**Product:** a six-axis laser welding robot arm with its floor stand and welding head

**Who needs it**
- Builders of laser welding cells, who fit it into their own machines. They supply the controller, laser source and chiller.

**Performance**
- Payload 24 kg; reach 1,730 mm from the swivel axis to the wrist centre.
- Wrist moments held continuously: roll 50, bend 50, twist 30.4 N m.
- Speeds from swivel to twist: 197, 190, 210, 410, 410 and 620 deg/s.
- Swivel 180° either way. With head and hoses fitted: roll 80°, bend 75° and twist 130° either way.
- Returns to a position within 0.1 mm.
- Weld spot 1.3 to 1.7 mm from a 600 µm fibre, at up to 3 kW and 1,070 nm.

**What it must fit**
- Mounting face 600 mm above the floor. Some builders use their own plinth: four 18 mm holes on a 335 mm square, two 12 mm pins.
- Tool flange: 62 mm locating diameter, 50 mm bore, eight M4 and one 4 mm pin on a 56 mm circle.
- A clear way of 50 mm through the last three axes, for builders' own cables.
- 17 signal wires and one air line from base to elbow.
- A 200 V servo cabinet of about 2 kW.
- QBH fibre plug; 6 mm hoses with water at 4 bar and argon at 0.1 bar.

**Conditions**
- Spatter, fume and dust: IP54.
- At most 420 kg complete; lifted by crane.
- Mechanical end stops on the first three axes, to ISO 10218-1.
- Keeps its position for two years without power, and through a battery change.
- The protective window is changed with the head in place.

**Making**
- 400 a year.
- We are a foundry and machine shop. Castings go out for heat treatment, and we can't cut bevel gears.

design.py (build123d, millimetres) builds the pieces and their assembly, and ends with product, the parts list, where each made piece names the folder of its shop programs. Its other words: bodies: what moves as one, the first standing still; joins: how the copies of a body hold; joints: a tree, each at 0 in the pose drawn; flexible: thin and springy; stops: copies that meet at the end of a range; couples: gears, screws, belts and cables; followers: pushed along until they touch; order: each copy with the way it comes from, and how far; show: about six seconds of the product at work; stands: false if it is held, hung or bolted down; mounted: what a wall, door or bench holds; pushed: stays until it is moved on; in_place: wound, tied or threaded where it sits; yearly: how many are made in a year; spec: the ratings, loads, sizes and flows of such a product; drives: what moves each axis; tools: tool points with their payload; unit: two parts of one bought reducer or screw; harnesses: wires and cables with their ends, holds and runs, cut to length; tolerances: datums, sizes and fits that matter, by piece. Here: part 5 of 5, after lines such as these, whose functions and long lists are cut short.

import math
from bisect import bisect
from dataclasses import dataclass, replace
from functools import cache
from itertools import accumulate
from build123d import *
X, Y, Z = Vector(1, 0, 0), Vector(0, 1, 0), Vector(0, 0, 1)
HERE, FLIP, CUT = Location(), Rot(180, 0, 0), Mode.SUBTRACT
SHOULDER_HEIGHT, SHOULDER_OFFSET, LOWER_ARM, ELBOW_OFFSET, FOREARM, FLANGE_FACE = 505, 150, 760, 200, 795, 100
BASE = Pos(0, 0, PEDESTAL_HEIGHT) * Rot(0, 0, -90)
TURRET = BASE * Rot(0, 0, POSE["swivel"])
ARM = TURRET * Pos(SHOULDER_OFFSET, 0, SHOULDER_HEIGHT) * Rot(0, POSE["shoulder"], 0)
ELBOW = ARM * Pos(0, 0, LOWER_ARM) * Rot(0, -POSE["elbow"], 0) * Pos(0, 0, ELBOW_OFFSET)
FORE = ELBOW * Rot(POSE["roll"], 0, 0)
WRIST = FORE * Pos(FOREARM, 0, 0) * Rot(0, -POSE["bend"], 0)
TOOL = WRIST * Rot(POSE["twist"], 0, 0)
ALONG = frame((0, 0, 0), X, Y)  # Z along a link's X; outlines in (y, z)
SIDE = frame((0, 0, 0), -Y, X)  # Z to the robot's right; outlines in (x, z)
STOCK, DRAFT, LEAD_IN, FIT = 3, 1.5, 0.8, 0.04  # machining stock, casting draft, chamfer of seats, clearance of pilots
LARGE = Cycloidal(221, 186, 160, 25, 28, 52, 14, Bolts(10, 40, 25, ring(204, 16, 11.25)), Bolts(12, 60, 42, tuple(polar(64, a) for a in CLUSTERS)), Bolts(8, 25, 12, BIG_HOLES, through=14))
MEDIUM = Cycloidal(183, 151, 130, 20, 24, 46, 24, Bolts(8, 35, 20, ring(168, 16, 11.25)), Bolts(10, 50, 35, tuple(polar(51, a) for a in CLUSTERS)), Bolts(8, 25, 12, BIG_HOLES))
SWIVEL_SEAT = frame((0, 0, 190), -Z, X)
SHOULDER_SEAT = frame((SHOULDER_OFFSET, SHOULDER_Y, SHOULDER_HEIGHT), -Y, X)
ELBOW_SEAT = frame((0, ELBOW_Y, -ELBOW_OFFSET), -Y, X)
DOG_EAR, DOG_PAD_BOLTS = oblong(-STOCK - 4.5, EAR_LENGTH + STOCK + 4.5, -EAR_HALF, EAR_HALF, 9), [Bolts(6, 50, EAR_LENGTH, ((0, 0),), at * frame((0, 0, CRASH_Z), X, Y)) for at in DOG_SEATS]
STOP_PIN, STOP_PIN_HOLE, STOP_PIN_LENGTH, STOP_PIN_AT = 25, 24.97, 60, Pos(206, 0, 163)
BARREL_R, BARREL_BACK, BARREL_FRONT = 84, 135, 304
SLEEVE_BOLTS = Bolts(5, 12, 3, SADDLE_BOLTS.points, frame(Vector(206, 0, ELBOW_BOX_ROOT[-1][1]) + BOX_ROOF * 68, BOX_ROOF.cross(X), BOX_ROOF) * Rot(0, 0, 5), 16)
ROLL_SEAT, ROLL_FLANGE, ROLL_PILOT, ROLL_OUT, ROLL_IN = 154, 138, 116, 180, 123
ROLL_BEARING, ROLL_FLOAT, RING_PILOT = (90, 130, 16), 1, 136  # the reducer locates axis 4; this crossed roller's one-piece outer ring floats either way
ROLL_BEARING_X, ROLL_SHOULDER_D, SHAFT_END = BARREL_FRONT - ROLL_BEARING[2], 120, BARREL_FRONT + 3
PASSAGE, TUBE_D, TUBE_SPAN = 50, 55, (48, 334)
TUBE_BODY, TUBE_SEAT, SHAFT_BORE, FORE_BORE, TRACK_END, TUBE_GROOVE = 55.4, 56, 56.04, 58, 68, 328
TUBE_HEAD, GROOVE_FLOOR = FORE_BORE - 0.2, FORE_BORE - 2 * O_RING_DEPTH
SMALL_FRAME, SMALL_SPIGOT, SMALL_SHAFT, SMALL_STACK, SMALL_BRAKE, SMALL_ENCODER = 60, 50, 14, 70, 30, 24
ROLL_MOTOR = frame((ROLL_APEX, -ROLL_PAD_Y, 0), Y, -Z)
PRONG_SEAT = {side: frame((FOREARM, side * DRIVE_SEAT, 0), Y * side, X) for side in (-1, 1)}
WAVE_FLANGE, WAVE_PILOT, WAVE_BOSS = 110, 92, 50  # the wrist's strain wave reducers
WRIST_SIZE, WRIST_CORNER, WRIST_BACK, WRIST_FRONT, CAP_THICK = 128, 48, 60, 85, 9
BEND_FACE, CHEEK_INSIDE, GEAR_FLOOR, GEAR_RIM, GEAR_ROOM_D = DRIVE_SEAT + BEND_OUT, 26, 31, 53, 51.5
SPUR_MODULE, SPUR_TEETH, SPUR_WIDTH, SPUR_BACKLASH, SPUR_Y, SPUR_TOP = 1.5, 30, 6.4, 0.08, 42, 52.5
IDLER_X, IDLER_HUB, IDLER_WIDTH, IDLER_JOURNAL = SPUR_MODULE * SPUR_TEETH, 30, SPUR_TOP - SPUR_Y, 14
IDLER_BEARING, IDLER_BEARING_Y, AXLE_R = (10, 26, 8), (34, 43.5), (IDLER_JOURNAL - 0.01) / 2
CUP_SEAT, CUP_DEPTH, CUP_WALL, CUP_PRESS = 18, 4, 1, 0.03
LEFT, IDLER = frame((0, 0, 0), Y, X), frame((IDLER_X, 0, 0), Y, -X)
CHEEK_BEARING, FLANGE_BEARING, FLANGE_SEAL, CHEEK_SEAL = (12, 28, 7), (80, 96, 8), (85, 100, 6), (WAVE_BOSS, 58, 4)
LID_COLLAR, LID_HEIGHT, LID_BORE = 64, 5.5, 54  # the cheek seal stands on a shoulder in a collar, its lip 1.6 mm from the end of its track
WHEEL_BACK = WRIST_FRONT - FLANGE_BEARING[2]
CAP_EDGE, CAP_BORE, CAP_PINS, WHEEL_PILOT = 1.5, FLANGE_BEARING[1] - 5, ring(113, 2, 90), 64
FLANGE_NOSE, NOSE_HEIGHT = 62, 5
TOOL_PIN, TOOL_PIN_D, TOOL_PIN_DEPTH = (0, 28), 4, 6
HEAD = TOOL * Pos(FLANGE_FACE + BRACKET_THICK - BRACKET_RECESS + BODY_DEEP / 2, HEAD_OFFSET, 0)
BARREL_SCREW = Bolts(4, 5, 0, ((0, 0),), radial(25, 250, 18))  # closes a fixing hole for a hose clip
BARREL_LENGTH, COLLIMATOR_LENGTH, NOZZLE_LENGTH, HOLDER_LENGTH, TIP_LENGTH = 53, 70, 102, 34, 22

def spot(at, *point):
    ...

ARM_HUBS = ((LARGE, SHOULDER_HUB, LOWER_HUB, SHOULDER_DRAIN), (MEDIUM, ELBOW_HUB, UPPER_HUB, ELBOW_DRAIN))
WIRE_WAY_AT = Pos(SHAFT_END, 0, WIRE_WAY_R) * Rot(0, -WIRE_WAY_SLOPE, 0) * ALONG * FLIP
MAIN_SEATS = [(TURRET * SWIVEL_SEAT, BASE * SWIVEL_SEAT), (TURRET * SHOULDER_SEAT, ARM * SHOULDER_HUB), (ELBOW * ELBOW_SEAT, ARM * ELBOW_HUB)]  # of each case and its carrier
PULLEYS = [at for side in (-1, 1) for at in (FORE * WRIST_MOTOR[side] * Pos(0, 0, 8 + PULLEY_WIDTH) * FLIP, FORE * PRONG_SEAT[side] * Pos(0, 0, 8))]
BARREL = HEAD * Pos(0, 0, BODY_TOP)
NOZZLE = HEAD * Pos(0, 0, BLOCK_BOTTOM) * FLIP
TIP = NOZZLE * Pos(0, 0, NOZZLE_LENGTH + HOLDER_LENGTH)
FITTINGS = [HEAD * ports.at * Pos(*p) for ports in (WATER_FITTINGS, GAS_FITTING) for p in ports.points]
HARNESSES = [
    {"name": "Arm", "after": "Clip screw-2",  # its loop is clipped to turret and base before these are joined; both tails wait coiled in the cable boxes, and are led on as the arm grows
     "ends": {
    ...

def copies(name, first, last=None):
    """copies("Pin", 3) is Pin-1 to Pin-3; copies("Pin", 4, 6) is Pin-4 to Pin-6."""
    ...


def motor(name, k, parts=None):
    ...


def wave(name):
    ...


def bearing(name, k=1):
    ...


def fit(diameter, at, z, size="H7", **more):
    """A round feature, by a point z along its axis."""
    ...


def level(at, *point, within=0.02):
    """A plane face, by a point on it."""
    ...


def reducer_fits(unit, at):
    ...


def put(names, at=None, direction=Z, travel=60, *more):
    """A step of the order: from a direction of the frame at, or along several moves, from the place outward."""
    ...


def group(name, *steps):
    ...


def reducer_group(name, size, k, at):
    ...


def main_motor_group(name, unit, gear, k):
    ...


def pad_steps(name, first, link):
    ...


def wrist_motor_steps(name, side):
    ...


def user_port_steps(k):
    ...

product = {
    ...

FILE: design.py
    "tolerances": {
        **{name: {"general": "ISO 2768-mK", "features": features} for name, features in {
            "Base": [fit(LARGE.carrier, SWIVEL_SEAT, LARGE.out - 1.5)],
            "Turret": reducer_fits(LARGE, SWIVEL_SEAT) + reducer_fits(LARGE, SHOULDER_SEAT) + [fit(STOP_PIN_HOLE, STOP_PIN_AT, 45, "JS6")],
            "Lower arm": [fit(unit.carrier, at, unit.out - 1.5) for unit, at, *_ in ARM_HUBS],
            "Elbow housing": [*reducer_fits(MEDIUM, ELBOW_SEAT), fit(ROLL_FLANGE + 2, ALONG, BARREL_BACK + 2), fit(ROLL_PILOT, ALONG, ROLL_SEAT + 10), fit(ROLL_BEARING[1], ALONG, BARREL_FRONT - 8, ra=1.6),
                              level(ALONG, 0, 78, BARREL_BACK, within=0.05), level(ALONG, 0, 64, ROLL_SEAT, within=0.05)],
            "Gear case": [fit(ROLL_FLANGE + 2 - FIT, ALONG, BARREL_BACK + 1, "h7"), fit(SMALL_SPIGOT, ROLL_MOTOR, 3, position=0.08), level(ALONG, 0, 78, BARREL_BACK, within=0.05), level(ROLL_MOTOR, 30, 0, 0, within=0.05)],
            "Roll shaft": [fit(ROLL_BEARING[0], HERE, ROLL_BEARING_X + 8, "h6", ra=0.8), fit(SHAFT_BORE, HERE, ROLL_OUT + 20, "H8")],
            "Guard tube": [fit(TUBE_D, HERE, TRACK_END - 10, "h8", ra=0.4, position=0.05), fit(TUBE_SEAT, HERE, ROLL_OUT + 20, "h8"), fit(GROOVE_FLOOR, HERE, TUBE_GROOVE + 1, "h9")],
            "Forearm": [fit(ROLL_BEARING[0] + FIT, ALONG, SHAFT_END - 1), fit(FORE_BORE, ALONG, TUBE_GROOVE, "H8", ra=1.6), *(fit(WAVE_PILOT, at, -5) for at in PRONG_SEAT.values()), *(level(at, 51, 0, 0, within=0.05) for at in PRONG_SEAT.values())],
            "Wrist frame": [fit(FLANGE_BEARING[1], ALONG, WRIST_FRONT - 4, ra=1.6), fit(WAVE_BOSS, SIDE, BEND_FACE - 3), fit(CHEEK_BEARING[1], LEFT, SPUR_Y - 9),
                            fit(CUP_SEAT, IDLER, GEAR_FLOOR - 2, position=0.02), level(ALONG, 0, 46.5, WHEEL_BACK), level(SIDE, 32, 0, BEND_FACE, within=0.05), level(LEFT, -29, 0, GEAR_RIM, within=0.05)],
            "Gear lid": [fit(CUP_SEAT, Pos(IDLER_X, 0), 2, position=0.02), fit(CHEEK_SEAL[1], HERE, LID_HEIGHT - 2, "H8")],
            "Axle cup": [fit(IDLER_JOURNAL, HERE, -1, "H6"), fit(CUP_SEAT + CUP_PRESS, HERE, -2, "js6")],
            "Idler axle": [fit(2 * AXLE_R, HERE, GEAR_FLOOR, "h5", ra=0.4)], "Axle cap": [fit(2 * AXLE_R, HERE, GEAR_RIM, "h5", ra=0.4)],
            "Tool flange": [fit(FLANGE_NOSE - FIT, HERE, FLANGE_FACE - 2, "h7"), fit(FLANGE_BEARING[0], HERE, WRIST_FRONT - 4, "h6"), fit(WHEEL_PILOT, HERE, WHEEL_BACK + 2), fit(TOOL_PIN_D, Pos(*TOOL_PIN), FLANGE_FACE - 3, position=0.03)],
            "Head bracket": [fit(FLANGE_NOSE, HERE, -2)]}.items()},
        "together": [["Base", "Top plate"], ["Wrist frame", "Gear lid"], ["Wrist frame", "Wrist cap"], ["Head body", "Window block"]],
    },
    "harnesses": HARNESSES,
    "tools": [{"on": "Tool flange-1", "at": spot(TOOL, FLANGE_FACE, 0, 0), "payload_kg": 24}],
    "stands": False, "mounted": ["Floor plate-1"],
    "order": [
        put("Floor plate-1"), put("Column-1", BASE), put(copies("Gusset", 4), BASE, Z, 600), put("Top plate-1", BASE),
        # Axis 1 is built on the bench, from the turret down
        reducer_group("swivel", "Main", 1, MAIN_SEATS[0][0]),
        group("base", put("Base-1"), put("Harness clip-1", BASE, Z, 200), put("Clip screw-1", BASE, Z, 200), put(copies("Swivel stop pad", 2), BASE), *(put(f"Ear screw-{k}", BASE * b.at) for k, b in enumerate(DOG_PAD_BOLTS, 1)),
              put("Dog washer-1", BASE), put("Swivel dog-1", BASE), put("Dog screw-1", BASE)),
        group("swivel", put("Turret-1"), put(["Lug pin-1", "Swivel stop pin-1"], BASE, -Z, 140), put("@swivel reducer", BASE, -Z, 120), put(copies("Main case screw", 16), BASE, -Z, 80), put("Harness clip-2", BASE, -Z, 80), put("Clip screw-2", BASE, -Z, 80),
              put("@base", BASE, -Z, 100), put([*copies("Main carrier screw", 12), "Grease plug-1"], BASE, -Z, 170)),
        put("@swivel", BASE), put(copies("Foot washer", 4), BASE), put(copies("Foot bolt", 4), BASE, Z, 80), put(copies("Foot nut", 4), BASE, -Z), put(copies("Foot pin", 2), BASE),
        put("Grease plug-2", TURRET, Z, 250), main_motor_group("swivel", motor("Main", 1), "Main input gear-1", 1), put("@swivel motor", TURRET, Z, 51, X * -45, Z * 400), put(copies("Main motor screw", 4), TURRET, Z, 140, X * -45, Z * 300),
        # Axis 2
        reducer_group("shoulder", "Main", 2, MAIN_SEATS[1][0]), put("@shoulder reducer", TURRET, -Y, 300), put(copies("Main case screw", 17, 32), TURRET, -Y, 80), *pad_steps("Shoulder", 1, TURRET),
        put("Lower arm-1", ARM, -Y, 250), put([*copies("Main carrier screw", 13, 24), "Grease plug-4"], ARM, -Y, 130), put("Grease plug-3", TURRET, Y),
        main_motor_group("shoulder", motor("Shoulder", 1), "Main input gear-2", 2), put("@shoulder motor", TURRET, Y, 100), put(copies("Main motor screw", 5, 8), TURRET, Y, 200),
        # Axis 3
        reducer_group("elbow", "Elbow", 1, MAIN_SEATS[2][0]),
        group("elbow", put("Elbow housing-1"), put("@elbow reducer", ELBOW, -Y, 150), put(copies("Elbow case screw", 16), ELBOW, -Y, 80), *pad_steps("Elbow", 3, ELBOW)),
        put("@elbow", ARM, Y, 150), put("Grease plug-6", ELBOW, -X), put([*copies("Elbow carrier screw", 12), "Grease plug-5"], ARM, -Y, 100),
        main_motor_group("elbow", motor("Main", 2), "Elbow input gear-1", 3), put("@elbow motor", ELBOW, Y, 120), put(copies("Main motor screw", 9, 12), ELBOW, Y, 170),
        # Axis 4
        group("roll reducer", put(wave("Roll")), put("Roll shaft-1", ELBOW, X), put(copies("Roll screw", 8), ELBOW, X, 150), put("Lead bush-2", ELBOW, X), put("Wheel shim-1", ELBOW, -X), put("Roll bevel gear-1", ELBOW, -X), put(copies("Roll gear screw", 8), ELBOW, -X)),
        put("@roll reducer", ELBOW, -X, 420), put(copies("Housing screw", 13, 24), ELBOW, -X), put(bearing("Roll"), ELBOW, X),
        group("clamp ring", put("Roll clamp ring-1"), put("Roll seal-1", ELBOW, X)), put("@clamp ring", ELBOW, X), put(copies("Roll screw", 9, 16), ELBOW, X),
        put("Gear case-1", ELBOW, -X, 58, Z * 200), put(copies("Housing screw", 7, 12), ELBOW, -X, 100), put("Guard tube-1", ELBOW, X, 300), put("Tube O-ring-1", ELBOW, X, 20), put("Tube seal-1", ELBOW, -X), put("Gear plug-1", ELBOW, Y), put("Gear plug-4", ELBOW),
        group("roll motor", put(motor("Roll", 1)), put("Pinion shim-1", ELBOW, Y), put("Roll bevel pinion-1", ELBOW, Y), put("Pinion screw-1", ELBOW, Y)), put("@roll motor", ELBOW, -Y, 160), put(copies("Roll motor screw", 4), ELBOW, -Y, 140),
        # Forearm, axes 5 and 6
        group("forearm", put("Forearm-1"), put("Seal sleeve-1", FORE, -X), put("Lead bush-1", FORE * WIRE_WAY_AT)), put("@forearm", FORE, X), put(copies("Forearm screw", 8), FORE, X, 560), *wrist_motor_steps("bend", -1), *wrist_motor_steps("twist", 1),
        group("idler", put("Twist bevel pinion-1"), put("Idler spur gear-1", WRIST, Y), put(bearing("Idler", 1), WRIST, -Y), put("Idler axle-1", WRIST, -Y), put("Bearing spacer-1", WRIST, Y), put(bearing("Idler", 2), WRIST, Y),
              put("Axle cap-1", WRIST, Y), put("Axle screw-1", WRIST, Y)),
        group("flange", put("Tool flange-1"), put(bearing("Flange"), WRIST, -X), put("Twist bevel gear-1", WRIST, -X), put([*copies("Twist gear screw", 8), "Tool pin-1"], WRIST, X)),
        group("gear lid", put("Gear lid-1"), put("Axle cup-2", WRIST, -Y), put("Cheek seal-1", WRIST, Y)),
        group("wrist", put("Wrist frame-1"), put("Passage O-ring-1", WRIST, X, 20), put("Gear plug-2", WRIST), put("Gear plug-3", WRIST, -Z), put(copies("Dowel", 3, 4), WRIST, X), put(["Axle cup-1", *copies("Dowel", 2)], WRIST, Y), put("@idler", WRIST, Y),
              put("Mesh spring-1", WRIST, Y), put("Shim-1", WRIST, Y), put("@gear lid", WRIST, Y), put(copies("Gear lid screw", 4), WRIST, Y), put("@flange", WRIST, X), put("Wrist cap-1", WRIST, X), put([*copies("Cap screw", 4), "Flange seal-1"], WRIST, X)),
        put("@wrist", FORE, X, 180),
        group("bend reducer", put(wave("Bend")), put("Pulley-2", PULLEYS[1]), put("Set screw-2", PULLEYS[1], Y)), put("@bend reducer", FORE, -Y), put(copies("Drive screw", 9, 20), FORE, -Y), put(copies("Bend screw", 9), FORE, Y, 170),
        group("drive spur", put("Drive spur gear-1"), put("Drive gear pin-1", FORE, -Y)), group("scissor", put("Scissor spur gear-1"), put("Scissor pin-1", FORE, -Y)),
        group("twist reducer", put(wave("Twist")), put("Pulley-4", PULLEYS[3]), put("Set screw-4", PULLEYS[3], Y), put("@drive spur", FORE, -Y), put(copies("Spur screw", 6), FORE, -Y),
              put("@scissor", FORE, -Y), put("Scissor spring-1", FORE, -Y), put("Spring keeper-1", FORE, -Y), put(bearing("Cheek"), FORE, -Y)),
        put("@twist reducer", FORE, Y, 80), put(copies("Drive screw", 21, 32), FORE, Y), {"put": ["Bend belt-1", "Twist belt-1"], "in_place": "wound"},  # endless belts, slipped on slack
        # Connector plates, harness and covers
        put("Conduit grommet-1", TURRET), put("Conduit clamp-1", ARM, -Y), put(copies("Panel screw", 13, 14), ARM, -Y), put(["Conduit grommet-2", "Lead grommet-1"], ELBOW, -Y),
        group("battery", put("Battery lid-1"), put([*copies("Standoff", 4), "Battery holder-1"], BASE, X), put("Battery board-1", BASE, X), put(copies("Small screw", 9, 14), BASE, X), put("Encoder battery-1", BASE, X)),
        group("panel", put("Connector plate-1"), put(["Power socket-1", "Signal socket-1", "Earth stud-1", "Spare lid-1"], BASE, -X), put(copies("Main socket screw", 8), BASE, -X), put("Earth nut-1", BASE, X), put("Earth nut-2", BASE, X), *user_port_steps(1),
              put("@battery", BASE, -X), put(copies("Lid screw", 8), BASE, -X)),
        put("Foam bulkhead-1", BASE, -X, 150), put("Earth screw-1", BASE, -X, 80), put("@panel", BASE, -X), put(copies("Panel screw", 6), BASE, -X),
        group("user plate", put("User plate-1"), put("Plate grommet-1", ELBOW, Y), *user_port_steps(2)), put("@user plate", ELBOW, Y, 140), put(copies("Cover screw", 3), ELBOW, Y),
        put("Cable lid-1", TURRET, -Y), put(copies("Panel screw", 7, 12), TURRET, -Y), put("Conduit hood-1", ARM, -Y, 130), put(copies("Hood screw", 2), ARM, X), put(copies("Hood screw", 3, 4), ARM, -X),
        put("Box cover-1", ELBOW, -Y), put(copies("Housing screw", 6), ELBOW, -Y, 80),
        put("Forearm cover-1", FORE, -Y), put(copies("Cover screw", 4, 14), FORE, -Y, 20), put("Forearm cover-2", FORE, Y), put(copies("Cover screw", 15, 25), FORE, Y, 20),
        put("Transport yoke-1", TURRET, -X), put(copies("Yoke screw", 2), TURRET, -X), put("Blanking screw-1", TURRET),
        # The head is built in clean air
        group("drawer", put("Window drawer-1"), put("Protective window-1", HEAD), put("Window seal-1", HEAD), put("Drawer knob-1", HEAD, X)),
        group("head", put("Head body-1"), put(["Focusing lens-1", "Water plug-1"], NOZZLE), put(["Lens ring-2", *copies("Dowel", 5, 6)], NOZZLE), put("Seal plate-1", NOZZLE), put("Window block-1", NOZZLE), put(copies("Block screw", 4), NOZZLE, Z, 80), put("@drawer", HEAD, X, 70),
              put([*copies("Drawer screw", 2), *copies("Hose fitting", 2)], HEAD, X), put(["Hose fitting-3", "Drawer lock screw-1"], HEAD, -Y), put("Nozzle tube-1", NOZZLE), put("Tip holder-1", NOZZLE), put("Nozzle tip-1", NOZZLE),
              put("Water plug-2", HEAD), put("Lens barrel-1", HEAD), put("Barrel screw-1", BARREL * BARREL_SCREW.at), put("Collimating lens-1", HEAD), put("Lens ring-1", HEAD), put("Collimator tube-1", HEAD), put(["Fibre receiver-1", "Fibre plug-1"], HEAD), put("Head bracket-1", HEAD, -X), put(copies("Head screw", 4), HEAD, -X)),
        put("@head", TOOL, X), put(copies("Tool screw", 8), TOOL, X, 100), put("Sleeve stay-1", HEAD, X, 5, Y * 60), put(copies("Stay screw", 2), HEAD, Y), put("Sleeve clip-1", HEAD, X), put("Clip screw-3", HEAD, X),
        put("Sleeve clamp-1", ELBOW * SLEEVE_BOLTS.at), put(copies("Panel screw", 15, 16), ELBOW * SLEEVE_BOLTS.at),
    ],
    "show": [
        {"move": {"swivel": 40, "shoulder": -40, "elbow": 25, "roll": 60, "bend": -45, "twist": -60}, "seconds": 1.4},
        {"move": {"swivel": 22, "shoulder": 0, "elbow": 0, "roll": 0, "bend": 0, "twist": 0}, "seconds": 1.2},
        {"move": {"swivel": 0}, "seconds": 2, "steady": True},
        {"move": {"swivel": -145, "shoulder": -45, "elbow": 30, "bend": -75}, "seconds": 1.6},
        {"move": {"swivel": 0, "shoulder": 0, "elbow": 0, "bend": 0}, "seconds": 1.6},
    ],
    "spec": {"grams": 371000, "volts": 200, "watts": 2000, "ip": 54,
             "loads": [{"joint": joint, "newton_metres": moment} for joint, moment in (("roll", 50), ("bend", 50), ("twist", 30.4))],
             "flows": [{"of": "water", "bar": 4, "in": list(spot(FITTINGS[0], 0, 0, -5)), "out": list(spot(FITTINGS[1], 0, 0, -5)), "bore": 3},
                       {"of": "argon", "bar": 0.1, "in": list(spot(FITTINGS[2], 0, 0, -5)), "out": list(spot(TIP, 0, 0, TIP_LENGTH - 2)), "bore": 3}]},
}
